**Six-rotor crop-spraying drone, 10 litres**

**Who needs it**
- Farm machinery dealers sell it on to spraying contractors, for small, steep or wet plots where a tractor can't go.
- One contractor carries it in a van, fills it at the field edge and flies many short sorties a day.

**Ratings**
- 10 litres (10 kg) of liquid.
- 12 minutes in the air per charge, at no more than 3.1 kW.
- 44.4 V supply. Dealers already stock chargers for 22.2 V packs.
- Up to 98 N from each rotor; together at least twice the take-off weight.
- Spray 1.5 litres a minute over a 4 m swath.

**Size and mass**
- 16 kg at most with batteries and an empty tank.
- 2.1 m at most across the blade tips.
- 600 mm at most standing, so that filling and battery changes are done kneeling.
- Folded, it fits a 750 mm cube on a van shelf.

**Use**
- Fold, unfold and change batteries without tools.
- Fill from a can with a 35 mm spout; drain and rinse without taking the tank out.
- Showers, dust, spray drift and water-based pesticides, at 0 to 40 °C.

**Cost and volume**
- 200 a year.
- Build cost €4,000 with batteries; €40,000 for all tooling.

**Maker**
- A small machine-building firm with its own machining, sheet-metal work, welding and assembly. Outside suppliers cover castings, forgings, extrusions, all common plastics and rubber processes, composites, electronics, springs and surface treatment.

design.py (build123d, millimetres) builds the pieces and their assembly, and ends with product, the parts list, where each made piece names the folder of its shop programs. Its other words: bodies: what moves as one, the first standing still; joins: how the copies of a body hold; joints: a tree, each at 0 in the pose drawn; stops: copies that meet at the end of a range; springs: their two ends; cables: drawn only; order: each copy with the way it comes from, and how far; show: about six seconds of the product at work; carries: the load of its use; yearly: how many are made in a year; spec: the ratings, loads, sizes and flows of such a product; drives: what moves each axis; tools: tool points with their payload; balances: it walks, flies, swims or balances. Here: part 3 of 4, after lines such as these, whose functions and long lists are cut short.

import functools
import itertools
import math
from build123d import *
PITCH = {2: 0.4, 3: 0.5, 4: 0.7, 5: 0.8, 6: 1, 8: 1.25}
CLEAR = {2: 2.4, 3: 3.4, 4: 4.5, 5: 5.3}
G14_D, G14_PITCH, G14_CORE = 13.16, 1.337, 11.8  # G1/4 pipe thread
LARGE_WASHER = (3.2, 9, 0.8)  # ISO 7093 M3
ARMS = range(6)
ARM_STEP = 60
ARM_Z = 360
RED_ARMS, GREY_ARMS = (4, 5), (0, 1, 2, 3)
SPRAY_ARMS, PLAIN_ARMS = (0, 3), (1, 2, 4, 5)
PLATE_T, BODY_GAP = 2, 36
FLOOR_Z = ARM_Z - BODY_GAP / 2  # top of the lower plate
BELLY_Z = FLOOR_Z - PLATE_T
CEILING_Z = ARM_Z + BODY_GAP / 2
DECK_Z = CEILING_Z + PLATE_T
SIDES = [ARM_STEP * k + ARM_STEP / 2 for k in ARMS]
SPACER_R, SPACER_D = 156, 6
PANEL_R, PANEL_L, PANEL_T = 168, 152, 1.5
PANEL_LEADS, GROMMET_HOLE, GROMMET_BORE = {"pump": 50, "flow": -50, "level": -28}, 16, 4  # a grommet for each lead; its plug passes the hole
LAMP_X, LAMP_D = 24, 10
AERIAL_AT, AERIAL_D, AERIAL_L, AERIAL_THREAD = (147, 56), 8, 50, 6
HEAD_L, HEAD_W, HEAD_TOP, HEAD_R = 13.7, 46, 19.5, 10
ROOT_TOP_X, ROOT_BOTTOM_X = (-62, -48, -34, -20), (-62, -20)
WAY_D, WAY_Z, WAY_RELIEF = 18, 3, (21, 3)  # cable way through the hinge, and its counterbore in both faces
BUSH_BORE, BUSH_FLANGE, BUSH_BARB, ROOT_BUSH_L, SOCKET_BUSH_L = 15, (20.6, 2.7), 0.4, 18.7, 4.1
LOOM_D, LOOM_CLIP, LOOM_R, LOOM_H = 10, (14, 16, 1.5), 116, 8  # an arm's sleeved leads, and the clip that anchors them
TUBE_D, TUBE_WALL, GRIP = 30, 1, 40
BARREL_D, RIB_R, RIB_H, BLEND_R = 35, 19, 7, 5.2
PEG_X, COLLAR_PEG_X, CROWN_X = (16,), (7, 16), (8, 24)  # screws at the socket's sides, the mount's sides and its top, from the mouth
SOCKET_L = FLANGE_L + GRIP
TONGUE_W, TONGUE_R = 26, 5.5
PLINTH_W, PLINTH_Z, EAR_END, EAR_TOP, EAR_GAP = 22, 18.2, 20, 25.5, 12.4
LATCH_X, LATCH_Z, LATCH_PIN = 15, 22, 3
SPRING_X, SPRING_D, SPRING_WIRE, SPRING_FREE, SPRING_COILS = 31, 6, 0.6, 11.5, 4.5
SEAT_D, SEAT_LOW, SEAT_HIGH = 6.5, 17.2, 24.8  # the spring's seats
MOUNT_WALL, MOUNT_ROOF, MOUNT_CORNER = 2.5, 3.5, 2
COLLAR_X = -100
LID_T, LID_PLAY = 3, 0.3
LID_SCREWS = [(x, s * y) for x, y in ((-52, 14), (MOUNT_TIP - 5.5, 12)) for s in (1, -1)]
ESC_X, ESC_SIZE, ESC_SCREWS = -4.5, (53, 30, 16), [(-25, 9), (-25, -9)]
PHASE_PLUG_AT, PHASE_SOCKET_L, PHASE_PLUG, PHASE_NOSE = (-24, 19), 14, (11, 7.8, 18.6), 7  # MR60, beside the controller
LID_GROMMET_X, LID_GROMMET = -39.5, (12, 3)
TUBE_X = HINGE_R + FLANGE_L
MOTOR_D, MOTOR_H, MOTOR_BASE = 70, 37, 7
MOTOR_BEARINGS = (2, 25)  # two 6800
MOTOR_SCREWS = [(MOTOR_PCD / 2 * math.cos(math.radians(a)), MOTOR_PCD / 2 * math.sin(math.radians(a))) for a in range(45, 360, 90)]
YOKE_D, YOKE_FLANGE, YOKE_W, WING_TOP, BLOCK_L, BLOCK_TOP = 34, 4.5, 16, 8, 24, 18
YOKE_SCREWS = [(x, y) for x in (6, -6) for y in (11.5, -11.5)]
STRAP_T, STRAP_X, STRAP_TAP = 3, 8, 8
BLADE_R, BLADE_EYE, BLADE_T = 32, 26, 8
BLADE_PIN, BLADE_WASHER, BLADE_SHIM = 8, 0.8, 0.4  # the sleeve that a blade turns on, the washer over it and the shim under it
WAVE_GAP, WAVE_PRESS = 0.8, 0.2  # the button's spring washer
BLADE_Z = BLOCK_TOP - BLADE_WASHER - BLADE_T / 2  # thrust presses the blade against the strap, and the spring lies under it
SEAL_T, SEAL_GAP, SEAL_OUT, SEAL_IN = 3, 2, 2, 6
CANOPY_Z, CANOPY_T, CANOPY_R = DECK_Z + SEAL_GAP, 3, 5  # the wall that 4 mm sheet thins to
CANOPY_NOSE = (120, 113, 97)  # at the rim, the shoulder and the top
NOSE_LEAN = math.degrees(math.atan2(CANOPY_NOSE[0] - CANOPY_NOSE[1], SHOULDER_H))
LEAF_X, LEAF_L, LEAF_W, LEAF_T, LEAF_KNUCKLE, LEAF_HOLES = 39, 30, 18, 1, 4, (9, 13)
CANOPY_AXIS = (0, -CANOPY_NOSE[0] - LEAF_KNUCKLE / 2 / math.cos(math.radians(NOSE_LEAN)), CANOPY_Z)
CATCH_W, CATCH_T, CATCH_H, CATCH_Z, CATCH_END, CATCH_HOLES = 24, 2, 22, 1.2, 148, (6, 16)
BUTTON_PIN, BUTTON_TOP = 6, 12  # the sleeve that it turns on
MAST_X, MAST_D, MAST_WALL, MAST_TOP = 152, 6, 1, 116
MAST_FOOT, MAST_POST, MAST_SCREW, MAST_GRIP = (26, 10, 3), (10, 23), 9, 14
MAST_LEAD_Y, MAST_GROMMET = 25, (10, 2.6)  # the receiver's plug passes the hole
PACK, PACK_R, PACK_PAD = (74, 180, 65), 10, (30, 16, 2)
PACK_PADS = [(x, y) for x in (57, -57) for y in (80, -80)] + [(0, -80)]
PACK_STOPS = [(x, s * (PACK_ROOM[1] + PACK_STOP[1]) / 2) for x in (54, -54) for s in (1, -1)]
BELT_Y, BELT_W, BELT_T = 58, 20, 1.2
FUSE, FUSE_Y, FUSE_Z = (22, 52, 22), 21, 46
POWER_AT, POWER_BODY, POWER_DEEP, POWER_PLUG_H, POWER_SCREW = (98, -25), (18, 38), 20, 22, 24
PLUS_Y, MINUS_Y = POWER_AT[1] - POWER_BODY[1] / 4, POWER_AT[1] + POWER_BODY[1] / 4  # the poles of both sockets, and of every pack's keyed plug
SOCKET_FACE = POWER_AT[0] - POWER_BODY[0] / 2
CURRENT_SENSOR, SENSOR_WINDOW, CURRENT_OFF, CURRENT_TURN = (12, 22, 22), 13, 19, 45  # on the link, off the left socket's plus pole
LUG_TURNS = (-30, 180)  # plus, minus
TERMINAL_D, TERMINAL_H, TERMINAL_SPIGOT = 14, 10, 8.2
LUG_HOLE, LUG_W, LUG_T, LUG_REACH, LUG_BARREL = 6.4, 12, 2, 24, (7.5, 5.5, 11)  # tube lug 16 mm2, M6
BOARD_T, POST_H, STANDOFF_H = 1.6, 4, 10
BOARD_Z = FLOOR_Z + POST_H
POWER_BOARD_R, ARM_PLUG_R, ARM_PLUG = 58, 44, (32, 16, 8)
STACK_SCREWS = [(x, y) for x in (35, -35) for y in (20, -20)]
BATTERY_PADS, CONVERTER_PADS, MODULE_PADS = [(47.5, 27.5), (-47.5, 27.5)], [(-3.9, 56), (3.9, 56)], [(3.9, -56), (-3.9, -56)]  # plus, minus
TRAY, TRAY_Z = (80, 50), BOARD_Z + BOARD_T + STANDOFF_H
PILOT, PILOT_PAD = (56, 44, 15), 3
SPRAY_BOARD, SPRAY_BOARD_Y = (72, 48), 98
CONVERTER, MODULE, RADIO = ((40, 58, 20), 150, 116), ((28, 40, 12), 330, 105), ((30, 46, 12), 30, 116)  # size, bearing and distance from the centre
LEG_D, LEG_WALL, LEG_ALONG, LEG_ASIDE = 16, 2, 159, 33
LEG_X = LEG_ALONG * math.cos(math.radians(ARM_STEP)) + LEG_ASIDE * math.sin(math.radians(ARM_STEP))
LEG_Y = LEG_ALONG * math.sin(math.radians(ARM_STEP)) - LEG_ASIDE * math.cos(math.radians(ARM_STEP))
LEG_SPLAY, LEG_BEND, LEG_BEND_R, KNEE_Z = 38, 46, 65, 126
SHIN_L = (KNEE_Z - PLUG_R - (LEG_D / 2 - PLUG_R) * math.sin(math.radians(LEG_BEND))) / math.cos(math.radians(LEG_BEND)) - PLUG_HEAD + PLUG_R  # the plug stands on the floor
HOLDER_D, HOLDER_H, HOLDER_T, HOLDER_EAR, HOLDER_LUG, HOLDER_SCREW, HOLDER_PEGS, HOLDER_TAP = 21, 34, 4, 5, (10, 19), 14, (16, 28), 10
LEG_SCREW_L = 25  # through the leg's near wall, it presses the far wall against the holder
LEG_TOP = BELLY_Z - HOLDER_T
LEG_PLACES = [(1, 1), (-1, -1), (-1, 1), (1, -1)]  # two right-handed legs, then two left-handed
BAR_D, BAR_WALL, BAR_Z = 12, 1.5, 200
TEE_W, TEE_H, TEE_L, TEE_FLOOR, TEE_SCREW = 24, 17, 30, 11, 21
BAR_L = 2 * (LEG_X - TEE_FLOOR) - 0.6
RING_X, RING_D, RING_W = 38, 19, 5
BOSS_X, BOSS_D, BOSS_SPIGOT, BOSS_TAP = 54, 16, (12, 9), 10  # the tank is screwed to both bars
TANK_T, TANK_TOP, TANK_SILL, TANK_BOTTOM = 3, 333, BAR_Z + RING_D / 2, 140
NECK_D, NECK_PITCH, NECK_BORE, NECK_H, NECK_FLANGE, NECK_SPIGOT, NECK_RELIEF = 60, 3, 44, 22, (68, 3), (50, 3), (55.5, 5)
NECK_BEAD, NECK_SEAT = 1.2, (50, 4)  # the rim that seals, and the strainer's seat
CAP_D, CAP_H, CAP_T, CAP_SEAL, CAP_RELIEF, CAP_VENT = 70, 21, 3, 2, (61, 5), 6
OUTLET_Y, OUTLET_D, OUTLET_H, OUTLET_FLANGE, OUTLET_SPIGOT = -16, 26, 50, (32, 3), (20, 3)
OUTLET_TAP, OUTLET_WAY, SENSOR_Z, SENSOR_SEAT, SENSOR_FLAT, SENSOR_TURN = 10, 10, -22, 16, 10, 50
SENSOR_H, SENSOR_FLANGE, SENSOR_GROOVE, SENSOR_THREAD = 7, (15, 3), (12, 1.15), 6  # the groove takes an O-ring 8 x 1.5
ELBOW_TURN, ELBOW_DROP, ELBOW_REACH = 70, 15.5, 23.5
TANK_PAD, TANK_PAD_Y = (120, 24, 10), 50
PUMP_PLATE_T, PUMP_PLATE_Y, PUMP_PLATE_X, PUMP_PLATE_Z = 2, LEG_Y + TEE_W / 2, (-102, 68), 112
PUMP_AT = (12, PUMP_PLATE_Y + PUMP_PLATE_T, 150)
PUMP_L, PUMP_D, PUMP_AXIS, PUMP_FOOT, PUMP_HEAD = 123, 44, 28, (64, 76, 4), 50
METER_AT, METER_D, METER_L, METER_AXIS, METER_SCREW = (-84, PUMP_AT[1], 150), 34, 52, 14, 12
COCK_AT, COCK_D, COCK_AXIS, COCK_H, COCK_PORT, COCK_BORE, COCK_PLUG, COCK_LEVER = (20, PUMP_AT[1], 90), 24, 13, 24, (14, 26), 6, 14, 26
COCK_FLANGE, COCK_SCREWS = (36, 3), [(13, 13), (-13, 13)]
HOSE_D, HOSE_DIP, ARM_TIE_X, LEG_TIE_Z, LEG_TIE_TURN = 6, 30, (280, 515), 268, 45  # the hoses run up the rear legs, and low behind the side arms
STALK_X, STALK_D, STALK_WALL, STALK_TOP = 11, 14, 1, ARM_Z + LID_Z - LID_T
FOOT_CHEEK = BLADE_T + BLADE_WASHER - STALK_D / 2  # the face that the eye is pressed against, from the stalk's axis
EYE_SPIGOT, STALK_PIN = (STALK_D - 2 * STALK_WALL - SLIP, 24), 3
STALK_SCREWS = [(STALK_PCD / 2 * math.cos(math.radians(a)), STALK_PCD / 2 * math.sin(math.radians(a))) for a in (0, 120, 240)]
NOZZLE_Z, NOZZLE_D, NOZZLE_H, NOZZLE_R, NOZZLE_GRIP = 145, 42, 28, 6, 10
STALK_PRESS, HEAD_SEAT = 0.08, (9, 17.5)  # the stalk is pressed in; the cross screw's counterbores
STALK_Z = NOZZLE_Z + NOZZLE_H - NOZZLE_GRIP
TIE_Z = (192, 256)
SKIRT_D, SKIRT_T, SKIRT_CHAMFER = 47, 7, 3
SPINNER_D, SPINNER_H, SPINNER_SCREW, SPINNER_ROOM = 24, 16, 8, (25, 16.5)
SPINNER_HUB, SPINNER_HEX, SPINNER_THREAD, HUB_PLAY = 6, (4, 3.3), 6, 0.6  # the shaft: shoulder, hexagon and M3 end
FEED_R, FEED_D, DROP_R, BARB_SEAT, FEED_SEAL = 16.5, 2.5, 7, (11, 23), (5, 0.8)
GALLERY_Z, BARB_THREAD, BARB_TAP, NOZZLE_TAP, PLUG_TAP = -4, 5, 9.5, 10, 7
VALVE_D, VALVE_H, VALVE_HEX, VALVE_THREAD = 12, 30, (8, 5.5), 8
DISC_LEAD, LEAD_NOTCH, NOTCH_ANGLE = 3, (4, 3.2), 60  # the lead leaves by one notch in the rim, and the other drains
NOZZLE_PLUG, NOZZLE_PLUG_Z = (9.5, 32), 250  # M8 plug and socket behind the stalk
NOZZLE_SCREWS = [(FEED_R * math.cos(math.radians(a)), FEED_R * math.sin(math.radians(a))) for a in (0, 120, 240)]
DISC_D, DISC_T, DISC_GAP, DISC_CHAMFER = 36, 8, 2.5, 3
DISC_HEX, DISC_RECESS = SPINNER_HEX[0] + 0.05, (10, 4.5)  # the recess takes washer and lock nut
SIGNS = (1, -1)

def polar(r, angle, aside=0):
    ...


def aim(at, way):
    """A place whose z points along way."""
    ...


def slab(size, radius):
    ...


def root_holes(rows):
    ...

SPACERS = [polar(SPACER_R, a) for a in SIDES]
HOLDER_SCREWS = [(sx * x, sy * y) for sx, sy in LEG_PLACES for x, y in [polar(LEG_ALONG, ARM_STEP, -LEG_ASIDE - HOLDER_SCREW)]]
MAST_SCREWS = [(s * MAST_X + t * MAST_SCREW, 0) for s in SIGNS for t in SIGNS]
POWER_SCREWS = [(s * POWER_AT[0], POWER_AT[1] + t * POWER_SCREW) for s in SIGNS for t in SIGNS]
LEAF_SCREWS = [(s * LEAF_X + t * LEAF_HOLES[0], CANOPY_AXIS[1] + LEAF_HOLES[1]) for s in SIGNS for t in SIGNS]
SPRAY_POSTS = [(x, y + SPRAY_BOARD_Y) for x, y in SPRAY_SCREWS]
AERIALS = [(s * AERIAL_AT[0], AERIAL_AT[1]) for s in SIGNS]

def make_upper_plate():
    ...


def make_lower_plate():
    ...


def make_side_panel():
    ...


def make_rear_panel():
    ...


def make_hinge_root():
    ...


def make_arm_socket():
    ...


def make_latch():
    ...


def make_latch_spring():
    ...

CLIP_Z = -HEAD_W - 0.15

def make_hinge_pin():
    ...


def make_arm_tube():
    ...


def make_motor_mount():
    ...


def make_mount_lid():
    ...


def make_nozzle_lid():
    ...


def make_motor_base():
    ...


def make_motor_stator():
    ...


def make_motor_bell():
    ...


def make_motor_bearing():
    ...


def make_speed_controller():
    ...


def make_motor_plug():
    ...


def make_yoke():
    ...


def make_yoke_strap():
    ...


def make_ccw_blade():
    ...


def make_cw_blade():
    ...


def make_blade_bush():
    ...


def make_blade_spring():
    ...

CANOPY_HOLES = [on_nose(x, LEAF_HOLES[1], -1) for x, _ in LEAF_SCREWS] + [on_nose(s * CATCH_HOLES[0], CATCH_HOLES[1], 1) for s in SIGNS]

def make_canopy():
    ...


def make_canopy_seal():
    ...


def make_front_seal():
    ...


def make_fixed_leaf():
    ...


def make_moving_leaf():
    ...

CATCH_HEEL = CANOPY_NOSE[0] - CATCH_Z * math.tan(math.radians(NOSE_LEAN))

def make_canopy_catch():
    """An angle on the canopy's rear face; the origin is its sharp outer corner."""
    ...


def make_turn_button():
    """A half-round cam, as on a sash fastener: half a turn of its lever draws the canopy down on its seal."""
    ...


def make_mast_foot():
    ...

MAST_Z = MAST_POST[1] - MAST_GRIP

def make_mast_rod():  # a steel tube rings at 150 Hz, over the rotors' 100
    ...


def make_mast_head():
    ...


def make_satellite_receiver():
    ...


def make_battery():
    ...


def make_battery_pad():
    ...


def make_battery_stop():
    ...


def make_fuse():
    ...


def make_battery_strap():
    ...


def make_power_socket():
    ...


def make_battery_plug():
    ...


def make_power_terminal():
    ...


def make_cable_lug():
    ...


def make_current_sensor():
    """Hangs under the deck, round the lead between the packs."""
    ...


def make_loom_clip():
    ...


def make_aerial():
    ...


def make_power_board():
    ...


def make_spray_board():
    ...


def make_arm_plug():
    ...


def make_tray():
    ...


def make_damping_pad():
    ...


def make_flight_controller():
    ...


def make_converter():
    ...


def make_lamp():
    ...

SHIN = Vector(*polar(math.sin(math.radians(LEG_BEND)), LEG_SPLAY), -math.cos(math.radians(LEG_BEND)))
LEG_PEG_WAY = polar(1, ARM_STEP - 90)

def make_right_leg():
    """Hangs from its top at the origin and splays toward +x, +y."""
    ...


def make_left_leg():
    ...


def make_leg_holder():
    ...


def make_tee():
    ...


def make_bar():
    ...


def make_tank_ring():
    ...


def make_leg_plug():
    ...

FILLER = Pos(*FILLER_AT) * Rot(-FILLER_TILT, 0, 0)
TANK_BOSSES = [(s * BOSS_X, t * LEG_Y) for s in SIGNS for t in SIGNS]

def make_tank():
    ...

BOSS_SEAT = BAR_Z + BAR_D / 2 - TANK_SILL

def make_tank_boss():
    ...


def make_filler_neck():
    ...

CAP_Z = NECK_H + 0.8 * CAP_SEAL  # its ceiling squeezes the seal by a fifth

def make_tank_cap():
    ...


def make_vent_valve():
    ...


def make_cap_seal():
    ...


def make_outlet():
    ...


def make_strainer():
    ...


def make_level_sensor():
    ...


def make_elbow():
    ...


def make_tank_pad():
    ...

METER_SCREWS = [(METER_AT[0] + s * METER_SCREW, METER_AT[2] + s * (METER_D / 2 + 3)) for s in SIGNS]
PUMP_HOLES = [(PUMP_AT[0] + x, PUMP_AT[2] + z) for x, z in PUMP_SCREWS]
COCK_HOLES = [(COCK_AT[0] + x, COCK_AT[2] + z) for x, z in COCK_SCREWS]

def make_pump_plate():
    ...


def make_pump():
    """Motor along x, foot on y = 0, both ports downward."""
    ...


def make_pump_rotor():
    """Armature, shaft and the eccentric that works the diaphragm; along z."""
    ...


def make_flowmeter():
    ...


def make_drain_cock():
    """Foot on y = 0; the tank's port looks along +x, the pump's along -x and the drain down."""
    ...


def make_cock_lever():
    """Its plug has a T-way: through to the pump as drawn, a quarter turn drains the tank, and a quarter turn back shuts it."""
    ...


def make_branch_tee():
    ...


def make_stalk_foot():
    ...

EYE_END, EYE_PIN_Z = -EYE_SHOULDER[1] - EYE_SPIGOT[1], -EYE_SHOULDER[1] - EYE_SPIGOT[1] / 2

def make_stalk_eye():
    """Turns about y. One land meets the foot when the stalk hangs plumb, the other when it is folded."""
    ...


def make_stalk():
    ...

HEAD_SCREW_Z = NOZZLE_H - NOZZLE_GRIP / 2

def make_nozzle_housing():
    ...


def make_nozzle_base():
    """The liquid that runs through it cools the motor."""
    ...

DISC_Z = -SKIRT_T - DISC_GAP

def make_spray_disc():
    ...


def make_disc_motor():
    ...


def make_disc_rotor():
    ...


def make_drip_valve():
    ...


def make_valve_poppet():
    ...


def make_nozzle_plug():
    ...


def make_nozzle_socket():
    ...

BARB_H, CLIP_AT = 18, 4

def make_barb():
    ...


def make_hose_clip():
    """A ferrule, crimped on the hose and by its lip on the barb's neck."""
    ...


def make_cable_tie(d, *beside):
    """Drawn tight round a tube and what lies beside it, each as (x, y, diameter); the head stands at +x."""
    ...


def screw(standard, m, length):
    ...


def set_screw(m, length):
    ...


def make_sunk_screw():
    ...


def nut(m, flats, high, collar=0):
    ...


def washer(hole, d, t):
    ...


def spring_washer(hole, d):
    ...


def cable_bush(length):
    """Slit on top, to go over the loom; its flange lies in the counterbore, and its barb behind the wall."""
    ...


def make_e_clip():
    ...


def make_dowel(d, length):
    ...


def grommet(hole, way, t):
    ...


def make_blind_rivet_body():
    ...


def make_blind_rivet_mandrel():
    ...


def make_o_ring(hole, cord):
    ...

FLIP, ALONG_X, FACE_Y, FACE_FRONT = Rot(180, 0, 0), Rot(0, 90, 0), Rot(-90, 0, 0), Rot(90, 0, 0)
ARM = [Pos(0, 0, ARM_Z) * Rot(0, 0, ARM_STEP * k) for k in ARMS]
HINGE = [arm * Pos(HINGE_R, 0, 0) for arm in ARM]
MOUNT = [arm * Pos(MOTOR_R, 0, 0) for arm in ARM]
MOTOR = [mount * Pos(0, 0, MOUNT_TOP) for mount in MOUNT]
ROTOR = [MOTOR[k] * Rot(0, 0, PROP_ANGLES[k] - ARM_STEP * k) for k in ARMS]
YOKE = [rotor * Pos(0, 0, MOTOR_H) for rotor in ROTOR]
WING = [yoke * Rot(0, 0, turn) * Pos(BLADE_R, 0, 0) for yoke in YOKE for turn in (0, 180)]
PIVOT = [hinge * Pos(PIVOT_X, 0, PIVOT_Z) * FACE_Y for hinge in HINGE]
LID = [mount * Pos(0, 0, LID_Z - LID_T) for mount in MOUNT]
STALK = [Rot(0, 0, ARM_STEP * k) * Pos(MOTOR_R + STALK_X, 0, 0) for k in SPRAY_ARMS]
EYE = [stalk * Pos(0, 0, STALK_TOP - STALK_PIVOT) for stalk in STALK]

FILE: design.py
EYE_SLEEVE = [eye * Pos(0, FOOT_CHEEK + WING_TOP - BLOCK_TOP, 0) * FACE_Y for eye in EYE]
NOZZLE = [stalk * Pos(0, 0, NOZZLE_Z) for stalk in STALK]
PANEL = [Pos(0, 0, ARM_Z) * Rot(0, 0, a) * Pos(PANEL_R - PANEL_T / 2, 0, 0) * Plane.YZ.location for a in SIDES]
REAR_FACE = PANEL_R + PANEL_T / 2
CANOPY = Pos(0, 0, CANOPY_Z)
MAST = [Pos(s * MAST_X, 0, DECK_Z) for s in SIGNS]
POWER = [Pos(s * POWER_AT[0], POWER_AT[1], DECK_Z) for s in SIGNS]
PILOT_Z = TRAY_Z + PANEL_T + PILOT_PAD
CONVERTER_AT, MODULE_AT, RADIO_AT = [Rot(0, 0, angle) * Pos(r, 0, FLOOR_Z) for _, angle, r in (CONVERTER, MODULE, RADIO)]
LEG = [Pos(sx * LEG_X, sy * LEG_Y, LEG_TOP) * Rot(0, 0, 0 if sy > 0 else 180) for sx, sy in LEG_PLACES]
HOLDER = [Pos(sx * LEG_X, sy * LEG_Y, BELLY_Z) * Rot(0, 0, math.degrees(math.atan2(sy * LEG_PEG_WAY[1], sx * LEG_PEG_WAY[0])) - 90) for sx, sy in LEG_PLACES]
TEE = [Plane((sx * LEG_X, sy * LEG_Y, BAR_Z), (sx, 0, 0), (0, 0, sx * sy)).location for sx, sy in LEG_PLACES]
FOOT = [aim(Vector(sx * LEG_X, sy * LEG_Y, KNEE_Z) + way * SHIN_L, way) for sx, sy in LEG_PLACES for way in [Vector(sx * SHIN.X, sy * SHIN.Y, SHIN.Z)]]
OUTLET = Pos(0, OUTLET_Y, TANK_BOTTOM) * Rot(0, 0, SENSOR_TURN)
ELBOW = Pos(0, OUTLET_Y, TANK_BOTTOM - OUTLET_H) * Rot(0, 0, ELBOW_TURN) * FLIP
PUMP, METER = Pos(*PUMP_AT), Pos(*METER_AT)
BRANCH = METER * Pos(0, METER_AXIS, METER_L / 2)
COCK = Pos(*COCK_AT)
SENSOR = OUTLET * Pos(0, -SENSOR_FLAT, SENSOR_Z) * FACE_FRONT
BLADE = [wing * Pos(0, 0, BLADE_Z) for wing in WING]
VALVE = [nozzle * Pos(-FEED_R, 0, BARB_SEAT[1]) for nozzle in NOZZLE]
TERMINAL = [Pos(x, y, BOARD_Z + BOARD_T) * Rot(0, 0, turn) for (x, y), turn in zip(BATTERY_PADS, LUG_TURNS)]
CURRENT = Pos(-SOCKET_FACE, PLUS_Y, CEILING_Z) * Rot(0, 0, CURRENT_TURN) * Pos(CURRENT_OFF, 0, 0)
REARWARD = [Location(), FLIP]  # turns a side arm's +y to the rear
PLUG_AT = (0, (STALK_D + NOZZLE_PLUG[0]) / 2)  # what the ties hold, from the axis of stalk, arm or leg
STALK_HOSE, STALK_LEAD = polar((STALK_D + HOSE_D) / 2, 131), polar((STALK_D + DISC_LEAD) / 2, 90)
ARM_HOSE, LEG_HOSE = polar((TUBE_D + HOSE_D) / 2, 90 - HOSE_DIP), polar((LEG_D + HOSE_D) / 2, LEG_TIE_TURN)
LEG_SCREW_Y = LEG_SCREW_L - math.sqrt((LEG_D / 2 - LEG_WALL) ** 2 - 2 ** 2)
HOLDER_ROOT_HOLES = [p for p in root_holes(ROOT_BOTTOM_X) if any(math.dist(p, (sx * LEG_X, sy * LEG_Y)) < LEG_ASIDE for sx, sy in LEG_PLACES)]
PLAIN_ROOT_HOLES = [p for p in root_holes(ROOT_BOTTOM_X) if p not in HOLDER_ROOT_HOLES]


def above(points, z):
    return [Pos(x, y, z) for x, y in points]


def beneath(points, z):
    return [Pos(x, y, z) * FLIP for x, y in points]


def copies(shape, places):
    return [place * shape for place in places]


def within(frames, places):
    return [frame * place for frame in frames for place in places]


if __name__ == "__main__":
    button = lambda m, length: screw("ISO7380", m, length)
    lock_nut = {3: nut(3, 5.5, 2.4, 4), 4: nut(4, 7, 3.2, 5)}
    mount, post = make_motor_mount(), nut(3, 5.5, POST_H)
    peg_screws = lambda mouth, way, pegs: [Pos(mouth - way * x, s * RIB_R, 0) * face for x in pegs for s, face in zip(SIGNS, (FACE_Y, FACE_FRONT))]
    assembly = Compound(children=[
        Pos(0, 0, BELLY_Z) * make_lower_plate(),  # Lower plate-1
        Pos(0, 0, CEILING_Z) * make_upper_plate(),  # Upper plate-1
        *copies(make_side_panel(), PANEL[:1] + PANEL[2:]),  # Side panel
        PANEL[1] * make_rear_panel(),  # Rear panel-1
        *copies(washer(3, SPACER_D, BODY_GAP), above(SPACERS, FLOOR_Z)),  # Spacer
        *copies(button(3, 10), beneath(SPACERS, BELLY_Z) + above(SPACERS[:1] + SPACERS[2:], DECK_Z)),  # Spacer screw
        *copies(make_hinge_root(), HINGE),  # Hinge root
        *copies(cable_bush(ROOT_BUSH_L), within(HINGE, [Pos(-WAY_RELIEF[1], 0, WAY_Z) * ALONG_X])),  # Root bush
        *copies(make_loom_clip(), [Rot(0, 0, ARM_STEP * k) * Pos(LOOM_R, 0, FLOOR_Z) for k in ARMS]),  # Loom clip
        *copies(button(3, 8), above(root_holes(ROOT_TOP_X), DECK_Z)),  # Deck screw
        *copies(button(4, 10), beneath(PLAIN_ROOT_HOLES, BELLY_Z)),  # Root screw
        *copies(make_hinge_pin(), within(PIVOT, [Pos(0, 0, HEAD_W / 2)])),  # Hinge pin
        *copies(make_e_clip(), within(PIVOT, [Pos(0, 0, HEAD_W / 2 + CLIP_Z - 0.75)])),  # Pin clip
        *copies(washer(5.3, 10, 1), within(PIVOT, [Pos(0, 0, s * (TONGUE_W / 2 + 0.55) - 0.5) for s in SIGNS])),  # Hinge washer
        *copies(make_arm_socket(), HINGE),  # Arm socket
        *copies(cable_bush(SOCKET_BUSH_L), within(HINGE, [Pos(WAY_RELIEF[1], 0, WAY_Z) * ALONG_X * FLIP])),  # Socket bush
        *copies(make_latch(), HINGE),  # Latch
        *copies(make_latch_spring(), within(HINGE, [Pos(SPRING_X, 0, SEAT_LOW)])),  # Latch spring
        *copies(make_dowel(LATCH_PIN, PLINTH_W), within(HINGE, [Pos(LATCH_X, -PLINTH_W / 2, LATCH_Z) * FACE_Y])),  # Latch pin
        *copies(make_arm_tube(), within(ARM, [Pos(TUBE_X, 0, 0) * ALONG_X])),  # Arm tube
        *copies(button(3, 6), within(MOUNT, above([(COLLAR_X + x, 0) for x in CROWN_X], RIB_R))),  # Collar screw
        *copies(button(3, 6), [p for k in ARMS for p in within([HINGE[k]], peg_screws(SOCKET_L, 1, PEG_X)) + within([MOUNT[k]], peg_screws(COLLAR_X, -1, COLLAR_PEG_X))]),  # Tube screw
        *copies(mount, [MOUNT[k] for k in GREY_ARMS]),  # Grey motor mount
        *copies(mount, [MOUNT[k] for k in RED_ARMS]),  # Red motor mount
        *copies(make_mount_lid(), [LID[k] for k in PLAIN_ARMS]),  # Mount lid
        *copies(make_nozzle_lid(), [LID[k] for k in SPRAY_ARMS]),  # Nozzle lid
        *copies(button(3, 8), within(LID, beneath(LID_SCREWS, 0))),  # Lid screw
        *copies(make_speed_controller(), within(LID, [Pos(ESC_X, 0, LID_T)])),  # Speed controller
        *copies(button(3, 8), within(LID, beneath(ESC_SCREWS, 0))),  # Controller screw
        *copies(make_motor_plug(), within(LID, [Pos(*PHASE_PLUG_AT, LID_T + PHASE_PLUG[2] / 2)])),  # Motor plug
        *copies(make_motor_base(), MOTOR),  # Motor base
        *copies(make_motor_stator(), MOTOR),  # Motor stator
        *copies(make_motor_bearing(), within(MOTOR, [Pos(0, 0, z) for z in MOTOR_BEARINGS])),  # Motor bearing
        *copies(make_motor_bell(), ROTOR),  # Motor bell
        *copies(button(4, 10), within(MOTOR, beneath(MOTOR_SCREWS, -MOUNT_ROOF))),  # Motor screw
        *copies(make_yoke(), YOKE),  # Yoke
        *copies(button(3, 10), within(YOKE, above(YOKE_SCREWS, YOKE_FLANGE))),  # Yoke screw
        *copies(make_yoke_strap(), within(YOKE, [Pos(0, 0, BLOCK_TOP)])),  # Yoke strap
        *copies(button(3, 10), within(YOKE, above([(s * STRAP_X, 0) for s in SIGNS], BLOCK_TOP + STRAP_T))),  # Strap screw
        *copies(screw("ISO4762", 5, 20), within(WING, [Pos(0, 0, BLOCK_TOP + STRAP_T)])),  # Blade screw
        *copies(washer(CLEAR[5], BLADE_PIN, BLOCK_TOP - WING_TOP), within(WING, [Pos(0, 0, WING_TOP)])),  # Blade sleeve
        *copies(make_blade_spring(), within(WING, [Pos(0, 0, WING_TOP)])),  # Blade spring
        *copies(washer(8.2, 16, BLADE_SHIM), within(BLADE, [Pos(0, 0, -BLADE_T / 2 - BLADE_SHIM)])),  # Blade shim
        *copies(washer(8.4, 16, BLADE_WASHER), within(BLADE, [Pos(0, 0, BLADE_T / 2)])),  # Blade washer
        *copies(make_blade_bush(), BLADE),  # Blade bush
        *copies(make_ccw_blade(), [BLADE[2 * k + i] for k in ARMS[::2] for i in (0, 1)]),  # CCW blade
        *copies(make_cw_blade(), [BLADE[2 * k + i] for k in ARMS[1::2] for i in (0, 1)]),  # CW blade
        CANOPY * make_canopy(),  # Canopy-1
        Pos(0, 0, DECK_Z) * make_canopy_seal(),  # Canopy seal-1
        Pos(0, (SEAL_IN - SEAL_OUT) / 2 - CANOPY_NOSE[0], DECK_Z) * make_front_seal(),  # Front seal-1
        *copies(make_fixed_leaf(), [Pos(s * LEAF_X, *CANOPY_AXIS[1:]) for s in SIGNS]),  # Fixed leaf
        *copies(make_moving_leaf(), [Pos(s * LEAF_X, *CANOPY_AXIS[1:]) * Rot(90 - NOSE_LEAN, 0, 0) for s in SIGNS]),  # Moving leaf
        *copies(button(3, 8), above(LEAF_SCREWS, DECK_Z + LEAF_T)),  # Leaf screw
        *copies(lock_nut[3], beneath(LEAF_SCREWS, CEILING_Z)),  # Leaf nut
        *copies(washer(*LARGE_WASHER), [CANOPY * place * Pos(0, 0, -CANOPY_T) * FLIP for place in CANOPY_HOLES[:4]]),  # Rivet washer
        *copies(make_blind_rivet_body(), [CANOPY * place * Pos(0, 0, LEAF_T) for place in CANOPY_HOLES[:4]]),  # Leaf rivet
        *copies(make_blind_rivet_mandrel(), [CANOPY * place * Pos(0, 0, LEAF_T) for place in CANOPY_HOLES[:4]]),  # Rivet mandrel
        *copies(button(3, 12), [CANOPY * place * Pos(0, 0, CATCH_T) for place in CANOPY_HOLES[4:]]),  # Canopy screw
        *copies(washer(3.2, 7, 0.5), [CANOPY * place * Pos(0, 0, -CANOPY_T) * FLIP for place in CANOPY_HOLES[4:]]),  # Canopy washer
        *copies(lock_nut[3], [CANOPY * place * Pos(0, 0, -CANOPY_T - 0.5) * FLIP for place in CANOPY_HOLES[4:]]),  # Canopy nut
        CANOPY * Pos(0, CATCH_HEEL, CATCH_Z) * make_canopy_catch(),  # Canopy catch-1
        Pos(0, SPACER_R, DECK_Z) * make_turn_button(),  # Turn button-1
        Pos(0, SPACER_R, DECK_Z) * washer(3.2, BUTTON_PIN, BUTTON_TOP),  # Button sleeve-1
        Pos(0, SPACER_R, DECK_Z + WAVE_GAP) * FLIP * spring_washer(6.4, 11),  # Button spring-1
        Pos(0, SPACER_R, DECK_Z + BUTTON_TOP) * washer(*LARGE_WASHER),  # Button washer-1
        Pos(0, SPACER_R, DECK_Z + BUTTON_TOP + LARGE_WASHER[2]) * button(3, 25),  # Button screw-1
        *copies(make_mast_foot(), MAST),  # Mast foot
        *copies(make_mast_rod(), within(MAST, [Pos(0, 0, MAST_Z)])),  # Mast rod
        *copies(make_mast_head(), within(MAST, [Pos(0, 0, MAST_TOP)])),  # Mast head
        *copies(make_satellite_receiver(), within(MAST, [Pos(0, 0, MAST_TOP)])),  # Satellite receiver
        *copies(button(3, 10), above(MAST_SCREWS, DECK_Z + MAST_FOOT[2])),  # Mast screw
        *copies(lock_nut[3], beneath(MAST_SCREWS, CEILING_Z)),  # Mast nut
        *copies(grommet(*MAST_GROMMET, PLATE_T), within(MAST, [Pos(0, MAST_LEAD_Y, 0)])),  # Mast grommet
        *copies(make_battery_pad(), above(PACK_PADS, DECK_Z)),  # Battery pad
        *copies(make_battery_stop(), above(PACK_STOPS, DECK_Z)),  # Battery stop
        *copies(make_battery(), [Pos(s * PACK[0] / 2, 0, DECK_Z + PACK_PAD[2]) for s in SIGNS]),  # Battery
        *copies(make_fuse(), [Pos(s * PACK[0], FUSE_Y, DECK_Z + FUSE_Z) * Rot(0, 0, 90 - 90 * s) for s in SIGNS]),  # Fuse
        *copies(make_battery_strap(), [Pos(0, s * BELT_Y, CEILING_Z) for s in SIGNS]),  # Battery strap
        *copies(make_power_socket(), POWER),  # Power socket
        *copies(make_battery_plug(), within(POWER, [Pos(0, 0, 3)])),  # Battery plug
        *copies(button(3, 10), above(POWER_SCREWS, DECK_Z + 3)),  # Socket screw
        *copies(lock_nut[3], beneath(POWER_SCREWS, CEILING_Z)),  # Socket nut
        CURRENT * make_current_sensor(),  # Current sensor-1
        *copies(post, above(STACK_SCREWS + SPRAY_POSTS, FLOOR_Z)),  # Board post
        Pos(0, 0, BOARD_Z) * make_power_board(),  # Power board-1
        *copies(make_arm_plug(), [Rot(0, 0, ARM_STEP * k) * Pos(ARM_PLUG_R, 0, BOARD_Z + BOARD_T) for k in ARMS]),  # Arm plug
        *copies(make_power_terminal(), TERMINAL),  # Power terminal
        *copies(make_cable_lug(), within(TERMINAL, [Pos(0, 0, TERMINAL_H)])),  # Cable lug
        *copies(button(6, 10), within(TERMINAL, [Pos(0, 0, TERMINAL_H + LUG_T)])),  # Terminal screw
        *copies(button(3, 12), beneath(STACK_SCREWS + SPRAY_POSTS, BELLY_Z)),  # Board screw
        *copies(nut(3, 5.5, STANDOFF_H), above(STACK_SCREWS, BOARD_Z + BOARD_T)),  # Standoff
        Pos(0, 0, TRAY_Z) * make_tray(),  # Tray-1
        *copies(button(3, 6), above(STACK_SCREWS, TRAY_Z + PANEL_T)),  # Tray screw
        Pos(0, 0, TRAY_Z + PANEL_T) * make_damping_pad(),  # Damping pad-1
        Pos(0, 0, PILOT_Z) * make_flight_controller(),  # Flight controller-1
        Pos(0, SPRAY_BOARD_Y, BOARD_Z) * make_spray_board(),  # Spray board-1
        *copies(lock_nut[3], above(SPRAY_POSTS, BOARD_Z + BOARD_T)),  # Board nut
        CONVERTER_AT * make_converter(),  # Converter-1
        MODULE_AT * slab(MODULE[0], 3),  # Power module-1
        RADIO_AT * slab(RADIO[0], 3),  # Radio receiver-1
        *copies(make_aerial(), above(AERIALS, BELLY_Z)),  # Aerial
        *copies(nut(AERIAL_THREAD, 8, 2), above(AERIALS, FLOOR_Z)),  # Aerial nut
        Pos(LAMP_X, REAR_FACE, ARM_Z) * FACE_Y * make_lamp(),  # Status lamp-1
        Pos(LAMP_X, REAR_FACE - PANEL_T, ARM_Z) * FACE_FRONT * nut(LAMP_D, 13, 2),  # Lamp nut-1
        *copies(grommet(GROMMET_HOLE, GROMMET_BORE, PANEL_T), [Pos(x, REAR_FACE, ARM_Z) * FACE_Y for x in PANEL_LEADS.values()]),  # Panel grommet
        *copies(make_leg_holder(), HOLDER),  # Leg holder
        *copies(button(4, 14), beneath(HOLDER_ROOT_HOLES, BELLY_Z - HOLDER_T)),  # Holder screw
        *copies(button(4, 10), above(HOLDER_SCREWS, FLOOR_Z)),  # Lug screw
        *copies(make_right_leg(), LEG[:2]),  # Right leg
        *copies(make_left_leg(), LEG[2:]),  # Left leg
        *copies(button(4, LEG_SCREW_L), within(HOLDER, [Pos(0, LEG_SCREW_Y, -z) * FACE_Y for z in HOLDER_PEGS])),  # Leg screw
        *copies(make_leg_plug(), FOOT),  # Leg plug
        *copies(make_tee(), TEE),  # Tee
        *copies(button(3, 25), [tee * Pos(x, TEE_W / 2 + PUMP_PLATE_T * (sy > 0), 0) * FACE_Y for tee, (_, sy) in zip(TEE, LEG_PLACES) for x in (0, -TEE_SCREW)]),  # Tee screw
        *copies(make_bar(), [Pos(-BAR_L / 2, s * LEG_Y, BAR_Z) * ALONG_X for s in SIGNS]),  # Bar
        *copies(make_tank_ring(), [Pos(t * RING_X - RING_W / 2, s * LEG_Y, BAR_Z) * ALONG_X for s in SIGNS for t in SIGNS]),  # Tank ring
        Location() * make_tank(),  # Tank-1
        *copies(make_tank_boss(), above(TANK_BOSSES, TANK_SILL)),  # Tank boss
        *copies(button(4, 20), beneath(TANK_BOSSES, BAR_Z - BAR_D / 2)),  # Tank screw
        *copies(make_tank_pad(), [Pos(0, s * TANK_PAD_Y, BELLY_Z - TANK_PAD[2]) for s in SIGNS]),  # Tank pad
        FILLER * make_filler_neck(),  # Filler neck-1
        FILLER * Pos(0, 0, CAP_Z - CAP_SEAL) * make_cap_seal(),  # Cap seal-1
        FILLER * Pos(0, 0, CAP_Z) * make_tank_cap(),  # Tank cap-1
        FILLER * Pos(0, 0, CAP_Z) * make_vent_valve(),  # Vent valve-1
        FILLER * Pos(0, 0, NECK_H - NECK_SEAT[1]) * make_strainer(),  # Strainer-1
        OUTLET * make_outlet(),  # Outlet-1
        SENSOR * make_level_sensor(),  # Level sensor-1
        SENSOR * Pos(0, 0, SENSOR_GROOVE[1] / 2) * make_o_ring(8, 1.5),  # Sensor seal-1
        ELBOW * make_elbow(),  # Elbow-1
        ELBOW * Pos(ELBOW_REACH - 2.5, 0, ELBOW_DROP) * ALONG_X * washer(8.2, 13, 2.5),  # Elbow collar-1
        Pos(0, PUMP_AT[1], 0) * FACE_FRONT * make_pump_plate(),  # Pump plate-1
        PUMP * make_pump(),  # Pump-1
        PUMP * Pos(0, PUMP_AXIS, 0) * ALONG_X * make_pump_rotor(),  # Pump rotor-1
        *copies(button(4, 12), [Pos(x, PUMP_AT[1] + PUMP_FOOT[2], z) * FACE_Y for x, z in PUMP_HOLES]),  # Pump screw
        *copies(lock_nut[4], [Pos(x, PUMP_PLATE_Y, z) * FACE_FRONT for x, z in PUMP_HOLES]),  # Pump nut
        METER * make_flowmeter(),  # Flowmeter-1
        *copies(button(3, 10), [Pos(x, PUMP_AT[1] + 3, z) * FACE_Y for x, z in METER_SCREWS]),  # Meter screw
        *copies(lock_nut[3], [Pos(x, PUMP_PLATE_Y, z) * FACE_FRONT for x, z in METER_SCREWS]),  # Meter nut
        BRANCH * make_branch_tee(),  # Branch tee-1
        COCK * make_drain_cock(),  # Drain cock-1
        COCK * make_cock_lever(),  # Cock lever-1
        *copies(button(3, 10), [Pos(x, PUMP_AT[1] + COCK_FLANGE[1], z) * FACE_Y for x, z in COCK_HOLES]),  # Cock screw
        *copies(lock_nut[3], [Pos(x, PUMP_PLATE_Y, z) * FACE_FRONT for x, z in COCK_HOLES]),  # Cock nut
        *copies(make_cable_tie(LEG_D, (*polar((LEG_D + HOSE_D) / 2, -LEG_TIE_TURN), HOSE_D)), [Pos(s * LEG_X, LEG_Y, LEG_TIE_Z) * Rot(0, 90 - 90 * s, 90) for s in SIGNS]),  # Leg tie
        *copies(make_cable_tie(TUBE_D, (*ARM_HOSE, HOSE_D)), [Pos(s * x, 0, ARM_Z) * ALONG_X for s in SIGNS for x in ARM_TIE_X]),  # Hose tie

        *copies(grommet(*LID_GROMMET, LID_T), within([LID[k] for k in SPRAY_ARMS], [Pos(LID_GROMMET_X, 0, LID_T)])),  # Lid grommet
        *copies(make_stalk_foot(), within(STALK, [Pos(0, 0, STALK_TOP)])),  # Stalk foot
        *copies(make_sunk_screw(), within(STALK, above(STALK_SCREWS, STALK_TOP + LID_T - 0.1))),  # Foot screw
        *copies(make_stalk(), within(STALK, [Pos(0, 0, STALK_Z)])),  # Stalk
        *copies(make_stalk_eye(), EYE),  # Stalk eye
        *copies(make_dowel(STALK_PIN, STALK_D), within(EYE, [Pos(0, -STALK_D / 2, EYE_PIN_Z) * FACE_Y])),  # Stalk pin
        *copies(washer(CLEAR[5], BLADE_PIN, BLOCK_TOP - WING_TOP), EYE_SLEEVE),  # Stalk sleeve
        *copies(make_blade_spring(), EYE_SLEEVE),  # Stalk spring
        *copies(washer(8.2, 16, BLADE_SHIM), within(EYE, [Pos(0, -STALK_D / 2, 0) * FACE_FRONT])),  # Stalk shim
        *copies(washer(8.4, 16, BLADE_WASHER), within(EYE, [Pos(0, FOOT_CHEEK, 0) * FACE_FRONT])),  # Stalk washer
        *copies(washer(CLEAR[5], 10, 1), within(EYE_SLEEVE, [FLIP])),  # Stalk screw washer
        *copies(button(5, 20), within(EYE_SLEEVE, [FLIP * Pos(0, 0, 1)])),  # Stalk screw
        *copies(make_cable_tie(STALK_D, (*STALK_LEAD, DISC_LEAD)), [at * Pos(0, 0, TIE_Z[0]) * turn for at, turn in zip(STALK, REARWARD)]),  # Cable tie
        *copies(make_cable_tie(STALK_D, (*PLUG_AT, NOZZLE_PLUG[0]), (*STALK_HOSE, HOSE_D)), [at * Pos(0, 0, TIE_Z[1]) * turn for at, turn in zip(STALK, REARWARD)]),  # Plug tie
        *copies(make_nozzle_socket(), [at * Pos(0, s * PLUG_AT[1], NOZZLE_PLUG_Z) for at, s in zip(STALK, SIGNS)]),  # Nozzle socket
        *copies(make_nozzle_plug(), [at * Pos(0, s * PLUG_AT[1], NOZZLE_PLUG_Z) for at, s in zip(STALK, SIGNS)]),  # Nozzle plug
        *copies(make_nozzle_housing(), NOZZLE),  # Nozzle housing
        *copies(screw("ISO4762", 3, 40), within(NOZZLE, [Pos(0, -HEAD_SEAT[1], HEAD_SCREW_Z) * FACE_FRONT])),  # Head screw
        *copies(lock_nut[3], within(NOZZLE, [Pos(0, HEAD_SEAT[1], HEAD_SCREW_Z) * FACE_Y])),  # Head nut
        *copies(make_drip_valve(), VALVE),  # Drip valve
        *copies(make_valve_poppet(), VALVE),  # Valve poppet
        *copies(make_barb(), within(VALVE, [Pos(0, 0, VALVE_H)])),  # Barb
        *copies(make_hose_clip(), within(VALVE, [Pos(0, 0, VALVE_H + CLIP_AT)])),  # Hose clip
        *copies(make_nozzle_base(), NOZZLE),  # Nozzle base
        *copies(make_o_ring(3, 1), within(NOZZLE, [Pos(-FEED_R, 0, -FEED_SEAL[1] / 2)])),  # Feed seal
        *copies(set_screw(3, 6), within(NOZZLE, [Pos(-SKIRT_D / 2, 0, GALLERY_Z) * Rot(0, -90, 0)])),  # Feed plug
        *copies(button(3, 16), within(NOZZLE, beneath(NOZZLE_SCREWS, -SKIRT_T))),  # Nozzle screw
        *copies(make_disc_motor(), NOZZLE),  # Disc motor
        *copies(make_disc_rotor(), NOZZLE),  # Disc rotor
        *copies(screw("ISO7045", 2, 10), within(NOZZLE, beneath([(0, s * SPINNER_SCREW) for s in SIGNS], -SKIRT_T))),  # Disc motor screw
        *copies(make_spray_disc(), within(NOZZLE, [Pos(0, 0, DISC_Z)])),  # Spray disc
        *copies(washer(3.2, 7, 0.5), within(NOZZLE, beneath([(0, 0)], DISC_Z - DISC_T + DISC_RECESS[1]))),  # Disc washer
        *copies(lock_nut[3], within(NOZZLE, beneath([(0, 0)], DISC_Z - DISC_T + DISC_RECESS[1] - 0.5))),  # Disc nut
    ])

# ---------------------------------------------------------------- product

def xyz(place, *point):
    return [round(v, 3) for v in (place * Pos(*point)).position]


def toward(place, *way):
    return [round(v, 4) for v in ((place * Pos(*way)).position - place.position).normalized()]


def names(piece, count, k=0):
    """The k-th lot of count copies."""
    return [f"{piece}-{k * count + i + 1}" for i in range(count)]


def one(piece, k):
    return f"{piece}-{k + 1}"


def mount_of(k):
    return one("Red motor mount", RED_ARMS.index(k)) if k in RED_ARMS else one("Grey motor mount", GREY_ARMS.index(k))


def lid_of(k):
    return one("Nozzle lid", SPRAY_ARMS.index(k)) if k in SPRAY_ARMS else one("Mount lid", PLAIN_ARMS.index(k))


def blade_of(k, i):
    return one("CW blade" if k % 2 else "CCW blade", k // 2 * 2 + i)


def made(folder, material, finish, **more):
    return {"folder": folder, "material": material, "finish": finish, **more}


def bought(name, material, finish, grams, **more):
    return {"bought": name, "material": material, "finish": finish, "grams": grams, **more}


def thread(male, d, pitch, start, end):
    return {"male": male, "d": d, "pitch": pitch, "from": list(start), "to": list(end)}


WORLD = Location()
ALLOY, HARD_ALLOY, SHEET_ALLOY = "aluminium 6061-T6", "aluminium 7075-T6", "aluminium 5052-H32"
LAMINATE = "phenolic laminate"
GREY, RED, BLACK, CARBON = "#8b8898 anodised", "#c8283c anodised", "#222226 anodised", "#2c2c31 plastic"
MOTOR_NAME = "brushless outrunner motor 6215, 170 KV, 12S, 55 A peak, 2400 W, shaft 10 in two 6800 bearings"
SPINNER_NAME = "sealed flat brushless motor 24 x 16 with built-in driver, 12 V 18 W, 10000 rpm, four leads: supply, speed input and tacho; shaft with hexagon 4 and M3 end"
VALVE_NAME = "anti-drip check valve 12 x 30, opens at 0.3 bar, M5 male to female, with gasket and FKM seat"
COCK_NAME = "three-way plug valve for liquids, T-way 6, push-in ports 8 mm, EPDM seals"
AERIAL_NAME = "whip aerial 2.4 GHz, 50 long, bulkhead mount with coaxial lead"
PUMP_NAME = "diaphragm pump with DC motor 12 V 45 W, 3.5 l/min, 3.5 bar, IP67, push-in ports 8 mm"
LEAF_NAME = "stainless butt hinge 30 x 36 x 1"
ELBOW_NAME = "acetal hose elbow for liquids, G1/4 to 8 mm push-in, EPDM seals"
RIVET_NAME = "blind rivet 3.2 x 8, dome, aluminium, grip 3.5 to 5"
LAMP_NAME = "panel indicator lamp 10 mm, LED, 5 V DC, green"
BRIGHT_SCREWS = {"Spacer screw": "ISO7380 M3x10", "Deck screw": "ISO7380 M3x8", "Root screw": "ISO7380 M4x10", "Tube screw": "ISO7380 M3x6",
                 "Lid screw": "ISO7380 M3x8", "Controller screw": "ISO7380 M3x8", "Motor screw": "ISO7380 M4x10", "Yoke screw": "ISO7380 M3x10", "Leaf screw": "ISO7380 M3x8",
                 "Button screw": "ISO7380 M3x25", "Socket screw": "ISO7380 M3x10", "Board screw": "ISO7380 M3x12", "Tray screw": "ISO7380 M3x6", "Holder screw": "ISO7380 M4x14",
                 "Lug screw": "ISO7380 M4x10", "Leg screw": "ISO7380 M4x25", "Pump screw": "ISO7380 M4x12", "Meter screw": "ISO7380 M3x10", "Foot screw": "ISO10642 M3x8",
                 "Cock screw": "ISO7380 M3x10", "Terminal screw": "ISO7380 M6x10", "Feed plug": "ISO4026 M3x6", "Nozzle screw": "ISO7380 M3x16", "Disc motor screw": "ISO7045 M2x10", "Pump nut": "ISO10511 M4",
                 "Canopy washer": "ISO7089 M3", "Disc washer": "ISO7089 M3", "Pin clip": "DIN6799 4", "Latch pin": "ISO2338 3x22", "Stalk pin": "ISO2338 3x14",
                 **{f"{name} nut": "ISO10511 M3" for name in ("Leaf", "Canopy", "Mast", "Socket", "Board", "Meter", "Cock", "Disc")}}
BLACK_SCREWS = {"Collar screw": "ISO7380 M3x6", "Strap screw": "ISO7380 M3x10", "Blade screw": "ISO4762 M5x20", "Canopy screw": "ISO7380 M3x12", "Mast screw": "ISO7380 M3x10", "Tee screw": "ISO7380 M3x25",
                "Stalk screw": "ISO7380 M5x20", "Stalk screw washer": "ISO7089 M5", "Head screw": "ISO4762 M3x40", "Head nut": "ISO10511 M3", "Tank screw": "ISO7380 M4x20"}

pieces = {
    "Lower plate": made("lower_plate", ALLOY, "#2c2c31 anodised"),
    "Upper plate": made("upper_plate", ALLOY, "#45454c anodised"),
    "Side panel": made("side_panel", LAMINATE, CARBON),
    "Rear panel": made("rear_panel", LAMINATE, CARBON),
    "Tray": made("tray", LAMINATE, CARBON),
    "Hinge root": made("hinge_root", ALLOY, GREY),
    "Arm socket": made("arm_socket", ALLOY, GREY),
    "Latch": made("latch", HARD_ALLOY, GREY),
    "Latch spring": made("latch_spring", "stainless steel 304", "stainless steel"),
    "Hinge pin": made("hinge_pin", "stainless steel 420", "stainless steel"),
    "Arm tube": made("arm_tube", ALLOY, "#34343b anodised"),
    "Grey motor mount": made("motor_mount", ALLOY, GREY),
    "Red motor mount": made("motor_mount", ALLOY, RED),
    "Mount lid": made("mount_lid", SHEET_ALLOY, BLACK),
    "Nozzle lid": made("nozzle_lid", SHEET_ALLOY, BLACK),
    "Yoke": made("yoke", ALLOY, BLACK),
    "Yoke strap": made("yoke_strap", ALLOY, BLACK),
    "CCW blade": made("ccw_blade", "carbon fibre epoxy", "#44444e plastic"),
    "CW blade": made("cw_blade", "carbon fibre epoxy", "#44444e plastic"),
    "Canopy": made("canopy", "ASA", "#2a2a2e plastic"),
    "Canopy seal": made("canopy_seal", "foam", "black foam"),  # closed-cell EPDM; against rain and spray only, as the hinges stand in its line
    "Front seal": made("front_seal", "foam", "black foam"),
    "Canopy catch": made("canopy_catch", SHEET_ALLOY, BLACK),
    "Turn button": made("turn_button", "PA12", "black plastic"),
    "Mast foot": made("mast_foot", ALLOY, BLACK),
    "Mast rod": made("mast_rod", "stainless steel 304", "#55555c paint"),
    "Mast head": made("mast_head", ALLOY, "aluminium"),
    "Battery pad": made("battery_pad", "foam", "black foam"),
    "Battery stop": made("battery_stop", "rubber EPDM", "black rubber"),
    "Damping pad": made("damping_pad", "foam", "grey foam"),
    "Tank pad": made("tank_pad", "foam", "black foam"),
    "Power board": made("power_board", "FR4", "green"),
    "Spray board": made("spray_board", "FR4", "green"),
    "Leg holder": made("leg_holder", ALLOY, BLACK),
    "Right leg": made("right_leg", ALLOY, BLACK),
    "Left leg": made("left_leg", ALLOY, BLACK),
    "Tee": made("tee", ALLOY, BLACK),
    "Bar": made("bar", ALLOY, BLACK),
    "Tank ring": made("tank_ring", "rubber EPDM", "black rubber"),
    "Tank": made("tank", "HDPE", "#e6d41e plastic"),
    "Filler neck": made("filler_neck", "HDPE", "white plastic", threads=[thread(True, NECK_D, NECK_PITCH, (0, 0, NECK_H), (0, 0, NECK_FLANGE[1] + NECK_RELIEF[1]))]),
    "Tank cap": made("tank_cap", "HDPE", "white plastic", threads=[thread(False, NECK_D, NECK_PITCH, (0, 0, CAP_T - CAP_H), (0, 0, -CAP_RELIEF[1]))]),
    "Cap seal": made("cap_seal", "rubber EPDM", "black rubber"),
    "Outlet": made("outlet", "HDPE", "white plastic"),
    "Pump plate": made("pump_plate", SHEET_ALLOY, BLACK),
    "Stalk foot": made("stalk_foot", ALLOY, BLACK),
    "Stalk eye": made("stalk_eye", ALLOY, BLACK),
    "Stalk": made("stalk", ALLOY, BLACK),
    "Nozzle housing": made("nozzle_housing", "acetal (POM)", "black plastic"),
    "Nozzle base": made("nozzle_base", ALLOY, BLACK),
    "Spray disc": made("spray_disc", "acetal (POM)", "#c8404c plastic"),
    "Motor base": bought(MOTOR_NAME, "aluminium 7075", BLACK, 52, threads=[thread(False, 4, PITCH[4], (x, y, 0), (x, y, MOTOR_BASE)) for x, y in MOTOR_SCREWS]),
    "Motor stator": bought(MOTOR_NAME, "copper on silicon steel", "copper", 165),
    "Motor bearing": bought(MOTOR_NAME, "bearing steel", "steel", 5),
    "Motor bell": bought(MOTOR_NAME, "aluminium and steel", "#2a2c2e anodised", 128, threads=[thread(False, 3, PITCH[3], (x, y, MOTOR_H), (x, y, MOTOR_H - 6)) for x, y in YOKE_SCREWS]),
    "Speed controller": bought("potted brushless speed controller 12S, 60 A, 80 A peak, with an MR60 socket and its own supply and signal leads", "aluminium", BLACK, 65, threads=[thread(False, 3, PITCH[3], (x - ESC_X, y, 0), (x - ESC_X, y, 6)) for x, y in ESC_SCREWS]),
    "Motor plug": bought("MR60 plug, keyed, 3 poles, 60 A", "PA6", "yellow plastic", 4),
    "Blade sleeve": bought("steel spacer sleeve 5.3 x 8 x 10", "stainless steel 304", "stainless steel", 2.2),
    "Blade bush": bought("knurled bush for moulding in, 8 x 10 x 8", "brass", "brass", 1.8),
    "Blade shim": bought("shim washer 8.2 x 16 x 0.4, spring hard", "stainless steel 301", "stainless steel", 0.47),
    "Blade washer": bought("nylon washer 8.4 x 16 x 0.8", "PA6", "black plastic", 0.13),
    "Button sleeve": bought("steel spacer sleeve 3.2 x 6 x 12", "stainless steel 304", "stainless steel", 1.9),
    **{name: bought("large washer ISO 7093, 3.2 x 9 x 0.8", "stainless steel 304", "stainless steel", 0.35) for name in ("Button washer", "Rivet washer")},
    "Blade spring": bought("disc spring DIN 2093 B, 16 x 8.2 x 0.6, free height 1.05, 330 N at 0.8", "stainless steel 301", "stainless steel", 0.7, flexible=True),
    "Button spring": bought("curved spring washer 6.4 x 11 x 0.3, free height 1.15, 25 N at 0.8", "stainless steel 301", "stainless steel", 0.15, flexible=True),
    "Root bush": bought("slit snap bush with flange for an 18 mm hole, bore 15, grip 19", "PA6", "black plastic", 1.9, flexible=True),
    "Socket bush": bought("slit snap bush with flange for an 18 mm hole, bore 15, grip 4", "PA6", "black plastic", 0.8, flexible=True),
    "Loom clip": bought("self-adhesive cable clip for 10 mm", "PA6", "black plastic", 0.7),
    "Hinge washer": {"bought": "NYLON M5"},
    "Spacer": bought("aluminium round spacer M3 x 36, threaded, outside 6", "aluminium", RED, 2.1, threads=[thread(False, 3, PITCH[3], (0, 0, 0), (0, 0, BODY_GAP))]),
    "Standoff": bought("brass board pillar M3 x 10, threaded through", "brass", "brass", 1.7, threads=[thread(False, 3, PITCH[3], (0, 0, 0), (0, 0, STANDOFF_H))]),
    "Board post": bought("brass board pillar M3 x 4, threaded through", "brass", "brass", 0.7, threads=[thread(False, 3, PITCH[3], (0, 0, 0), (0, 0, POST_H))]),
    "Fixed leaf": bought(LEAF_NAME, "stainless steel 304", "stainless steel", 6),
    "Moving leaf": bought(LEAF_NAME, "stainless steel 304", "blackened steel", 4),
    "Leaf rivet": bought(RIVET_NAME, "aluminium AlMg3.5", BLACK, 0.16, set=True),
    "Rivet mandrel": bought(RIVET_NAME, "mild steel", "zinc steel", 0.18, set=True),
    "Satellite receiver": bought("GNSS receiver with compass, 5 V 0.5 W, 46 x 12", "ASA", "white plastic", 30),
    "Mast grommet": bought("slit rubber grommet for a 10 mm hole, 10 x 2.6, 2 mm panel", "rubber", "black rubber", 0.6, flexible=True),
    "Panel grommet": bought("slit rubber grommet for a 16 mm hole, 16 x 4, 1.5 mm panel", "rubber", "black rubber", 1.5, flexible=True),
    "Lid grommet": bought("slit rubber grommet for a 12 mm hole, 12 x 3, 3 mm panel", "rubber", "black rubber", 1.1, flexible=True),
    "Battery": bought("lithium polymer battery 6S 22.2 V 16000 mAh, 15C, 30C burst, with thermistor and a protection board that warns and never cuts off in flight", "lithium polymer cells", "#30343c plastic", 1930),
    "Fuse": bought("bolt-in fuse 300 A, slow, 58 V DC, in an insulated in-line holder 52 x 22 x 22", "PA6", "black plastic", 36),
    "Battery strap": bought("hook-and-loop battery strap 20 x 500, with buckle", "fabric", "black fabric", 9),
    "Power socket": bought("anti-spark panel socket, keyed, 2 poles, 300 A, 500 A peak", "PA6", "yellow plastic", 36),
    "Battery plug": bought("anti-spark plug, keyed, 2 poles, 300 A, 500 A peak", "PA6", "yellow plastic", 34),
    "Power terminal": bought("solder-in power terminal M6, 14 x 10, 350 A", "brass, tinned", "nickel", 11, threads=[thread(False, 6, PITCH[6], (0, 0, TERMINAL_H), (0, 0, -BOARD_T))]),
    "Cable lug": bought("bare ring terminal 16 mm2, M6", "copper, tinned", "nickel", 5),
    "Current sensor": bought("Hall current sensor 400 A, 5 V, window 13", "PBT", "blue plastic", 12),
    "Arm plug": bought("XT60 board socket with its plug, keyed, 60 A", "PA6", "yellow plastic", 8),
    "Flight controller": bought("flight controller for sprayers, with gyros, accelerometers and barometer, 5 V 3 W", "aluminium", GREY, 60),
    "Converter": bought("potted DC converter 60 V to 12 V, 10 A, with fuse", "aluminium", "aluminium", 85),
    "Power module": bought("power module 60 V to 5 V, 3 A, with fuse and voltage sensing", "ABS", "black plastic", 25),
    "Radio receiver": bought("radio receiver 2.4 GHz with telemetry and two aerial sockets, 5 V 1 W", "ABS", "black plastic", 18),
    "Aerial": bought(AERIAL_NAME, "TPE and brass", "black plastic", 6, threads=[thread(True, AERIAL_THREAD, 0.75, (0, 0, 8), (0, 0, 0))]),
    "Aerial nut": bought(AERIAL_NAME, "brass, nickel-plated", "nickel", 0.5, threads=[thread(False, AERIAL_THREAD, 0.75, (0, 0, 0), (0, 0, 2))]),
    "Status lamp": bought(LAMP_NAME, "brass, nickel-plated", "green plastic", 8, threads=[thread(True, LAMP_D, 0.75, (0, 0, 0), (0, 0, -20))]),
    "Lamp nut": bought(LAMP_NAME, "brass, nickel-plated", "nickel", 1.2, threads=[thread(False, LAMP_D, 0.75, (0, 0, 0), (0, 0, 2))]),
    "Leg plug": bought("rubber plug foot for tube 16 x 2", "rubber", "black rubber", 1.5),
    "Tank boss": bought("spin-weld boss 16 with blind brass insert M4", "HDPE", "black plastic", 3, threads=[thread(False, 4, PITCH[4], (0, 0, BOSS_SEAT), (0, 0, BOSS_SEAT + BOSS_TAP))]),
    "Strainer": bought("filler basket strainer 43 x 45, collar 49, 50 mesh", "PP", "white plastic", 6),
    "Vent valve": bought("snap-in duckbill valve for a 6 mm hole, lets air in from 5 mbar", "rubber FKM", "black rubber", 0.4, flexible=True),
    "Hose clip": bought("crimp ferrule for 6 mm hose, 8 long", "stainless steel 304", "stainless steel", 0.6, set=True),
    "Level sensor": bought("optical level sensor M8 with O-ring flange, 5 V", "PPSU", "black plastic", 5, threads=[thread(True, 8, PITCH[8], (0, 0, 0), (0, 0, -SENSOR_THREAD))]),
    "Sensor seal": {"bought": "ORING 8x1.5", "material": "rubber FKM"},
    "Drain cock": bought(COCK_NAME, "acetal", "black plastic", 24),
    "Cock lever": bought(COCK_NAME, "acetal", "blue plastic", 5),
    "Elbow": bought(ELBOW_NAME, "PBT and nickel-plated brass", "black plastic", 20, threads=[thread(True, G14_D, G14_PITCH, (0, 0, 0), (0, 0, -7))]),
    "Elbow collar": bought(ELBOW_NAME, "acetal", "blue plastic", 0.4),
    "Pump": bought(PUMP_NAME, "PP and steel", "black plastic", 290),
    "Pump rotor": bought(PUMP_NAME, "steel and copper", "steel", 110),
    "Flowmeter": bought("turbine flowmeter 0.3 to 6 l/min, 5 V Hall pulse, 8 mm push-in to G1/4", "acetal", "black plastic", 35,
                        threads=[thread(False, G14_D, G14_PITCH, (0, METER_AXIS, METER_L / 2), (0, METER_AXIS, METER_L / 2 - 9))]),
    "Branch tee": bought("push-in branch tee G1/4, 2 x 6 mm tube, 10 bar", "PBT and nickel-plated brass", "black plastic", 20, threads=[thread(True, G14_D, G14_PITCH, (0, 0, 0), (0, 0, -7))]),
    "Barb": bought("hose barb M5 x 5, hose 4 mm, with gasket", "stainless steel 316", "stainless steel", 3, threads=[thread(True, 5, PITCH[5], (0, 0, 0), (0, 0, -BARB_THREAD))]),
    "Drip valve": bought(VALVE_NAME, "PVDF", "white plastic", 4,
                         threads=[thread(True, 5, PITCH[5], (0, 0, 0), (0, 0, -VALVE_THREAD)), thread(False, 5, PITCH[5], (0, 0, VALVE_H), (0, 0, VALVE_H - BARB_THREAD - 1.5))]),
    "Valve poppet": bought(VALVE_NAME, "PVDF", "white plastic", 0.4),
    "Nozzle plug": bought("moulded cable plug M8 A, 4 poles, keyed, 30 V, 3 A", "TPU and nickel-plated brass", "black plastic", 5, threads=[thread(True, 8, 1, (0, 0, 0), (0, 0, 6))]),
    "Nozzle socket": bought("moulded cable socket M8 A, 4 poles, keyed, 30 V, 3 A", "TPU and nickel-plated brass", "black plastic", 5, threads=[thread(False, 8, 1, (0, 0, 0), (0, 0, 7))]),
    "Disc motor": bought(SPINNER_NAME, "stainless steel", "steel", 26, threads=[thread(False, 2, PITCH[2], (0, s * SPINNER_SCREW, 0), (0, s * SPINNER_SCREW, 4)) for s in SIGNS]),
    "Disc rotor": bought(SPINNER_NAME, "stainless steel", "steel", 10, threads=[thread(True, 3, PITCH[3], (0, 0, DISC_Z - SPINNER_HEX[1]), (0, 0, DISC_Z - SPINNER_HEX[1] - SPINNER_THREAD))]),
    "Feed seal": {"bought": "ORING 3x1", "material": "rubber FKM"},
    **{name: bought("cable tie 2.5 x 100, black", "PA6", "black plastic", 0.2, flexible=True) for name in ("Cable tie", "Plug tie", "Leg tie")},
    "Hose tie": bought("cable tie 2.5 x 160, black", "PA6", "black plastic", 0.4, flexible=True),
    **{name: {"bought": size, "material": "stainless steel 304", "finish": "stainless steel"} for name, size in BRIGHT_SCREWS.items()},
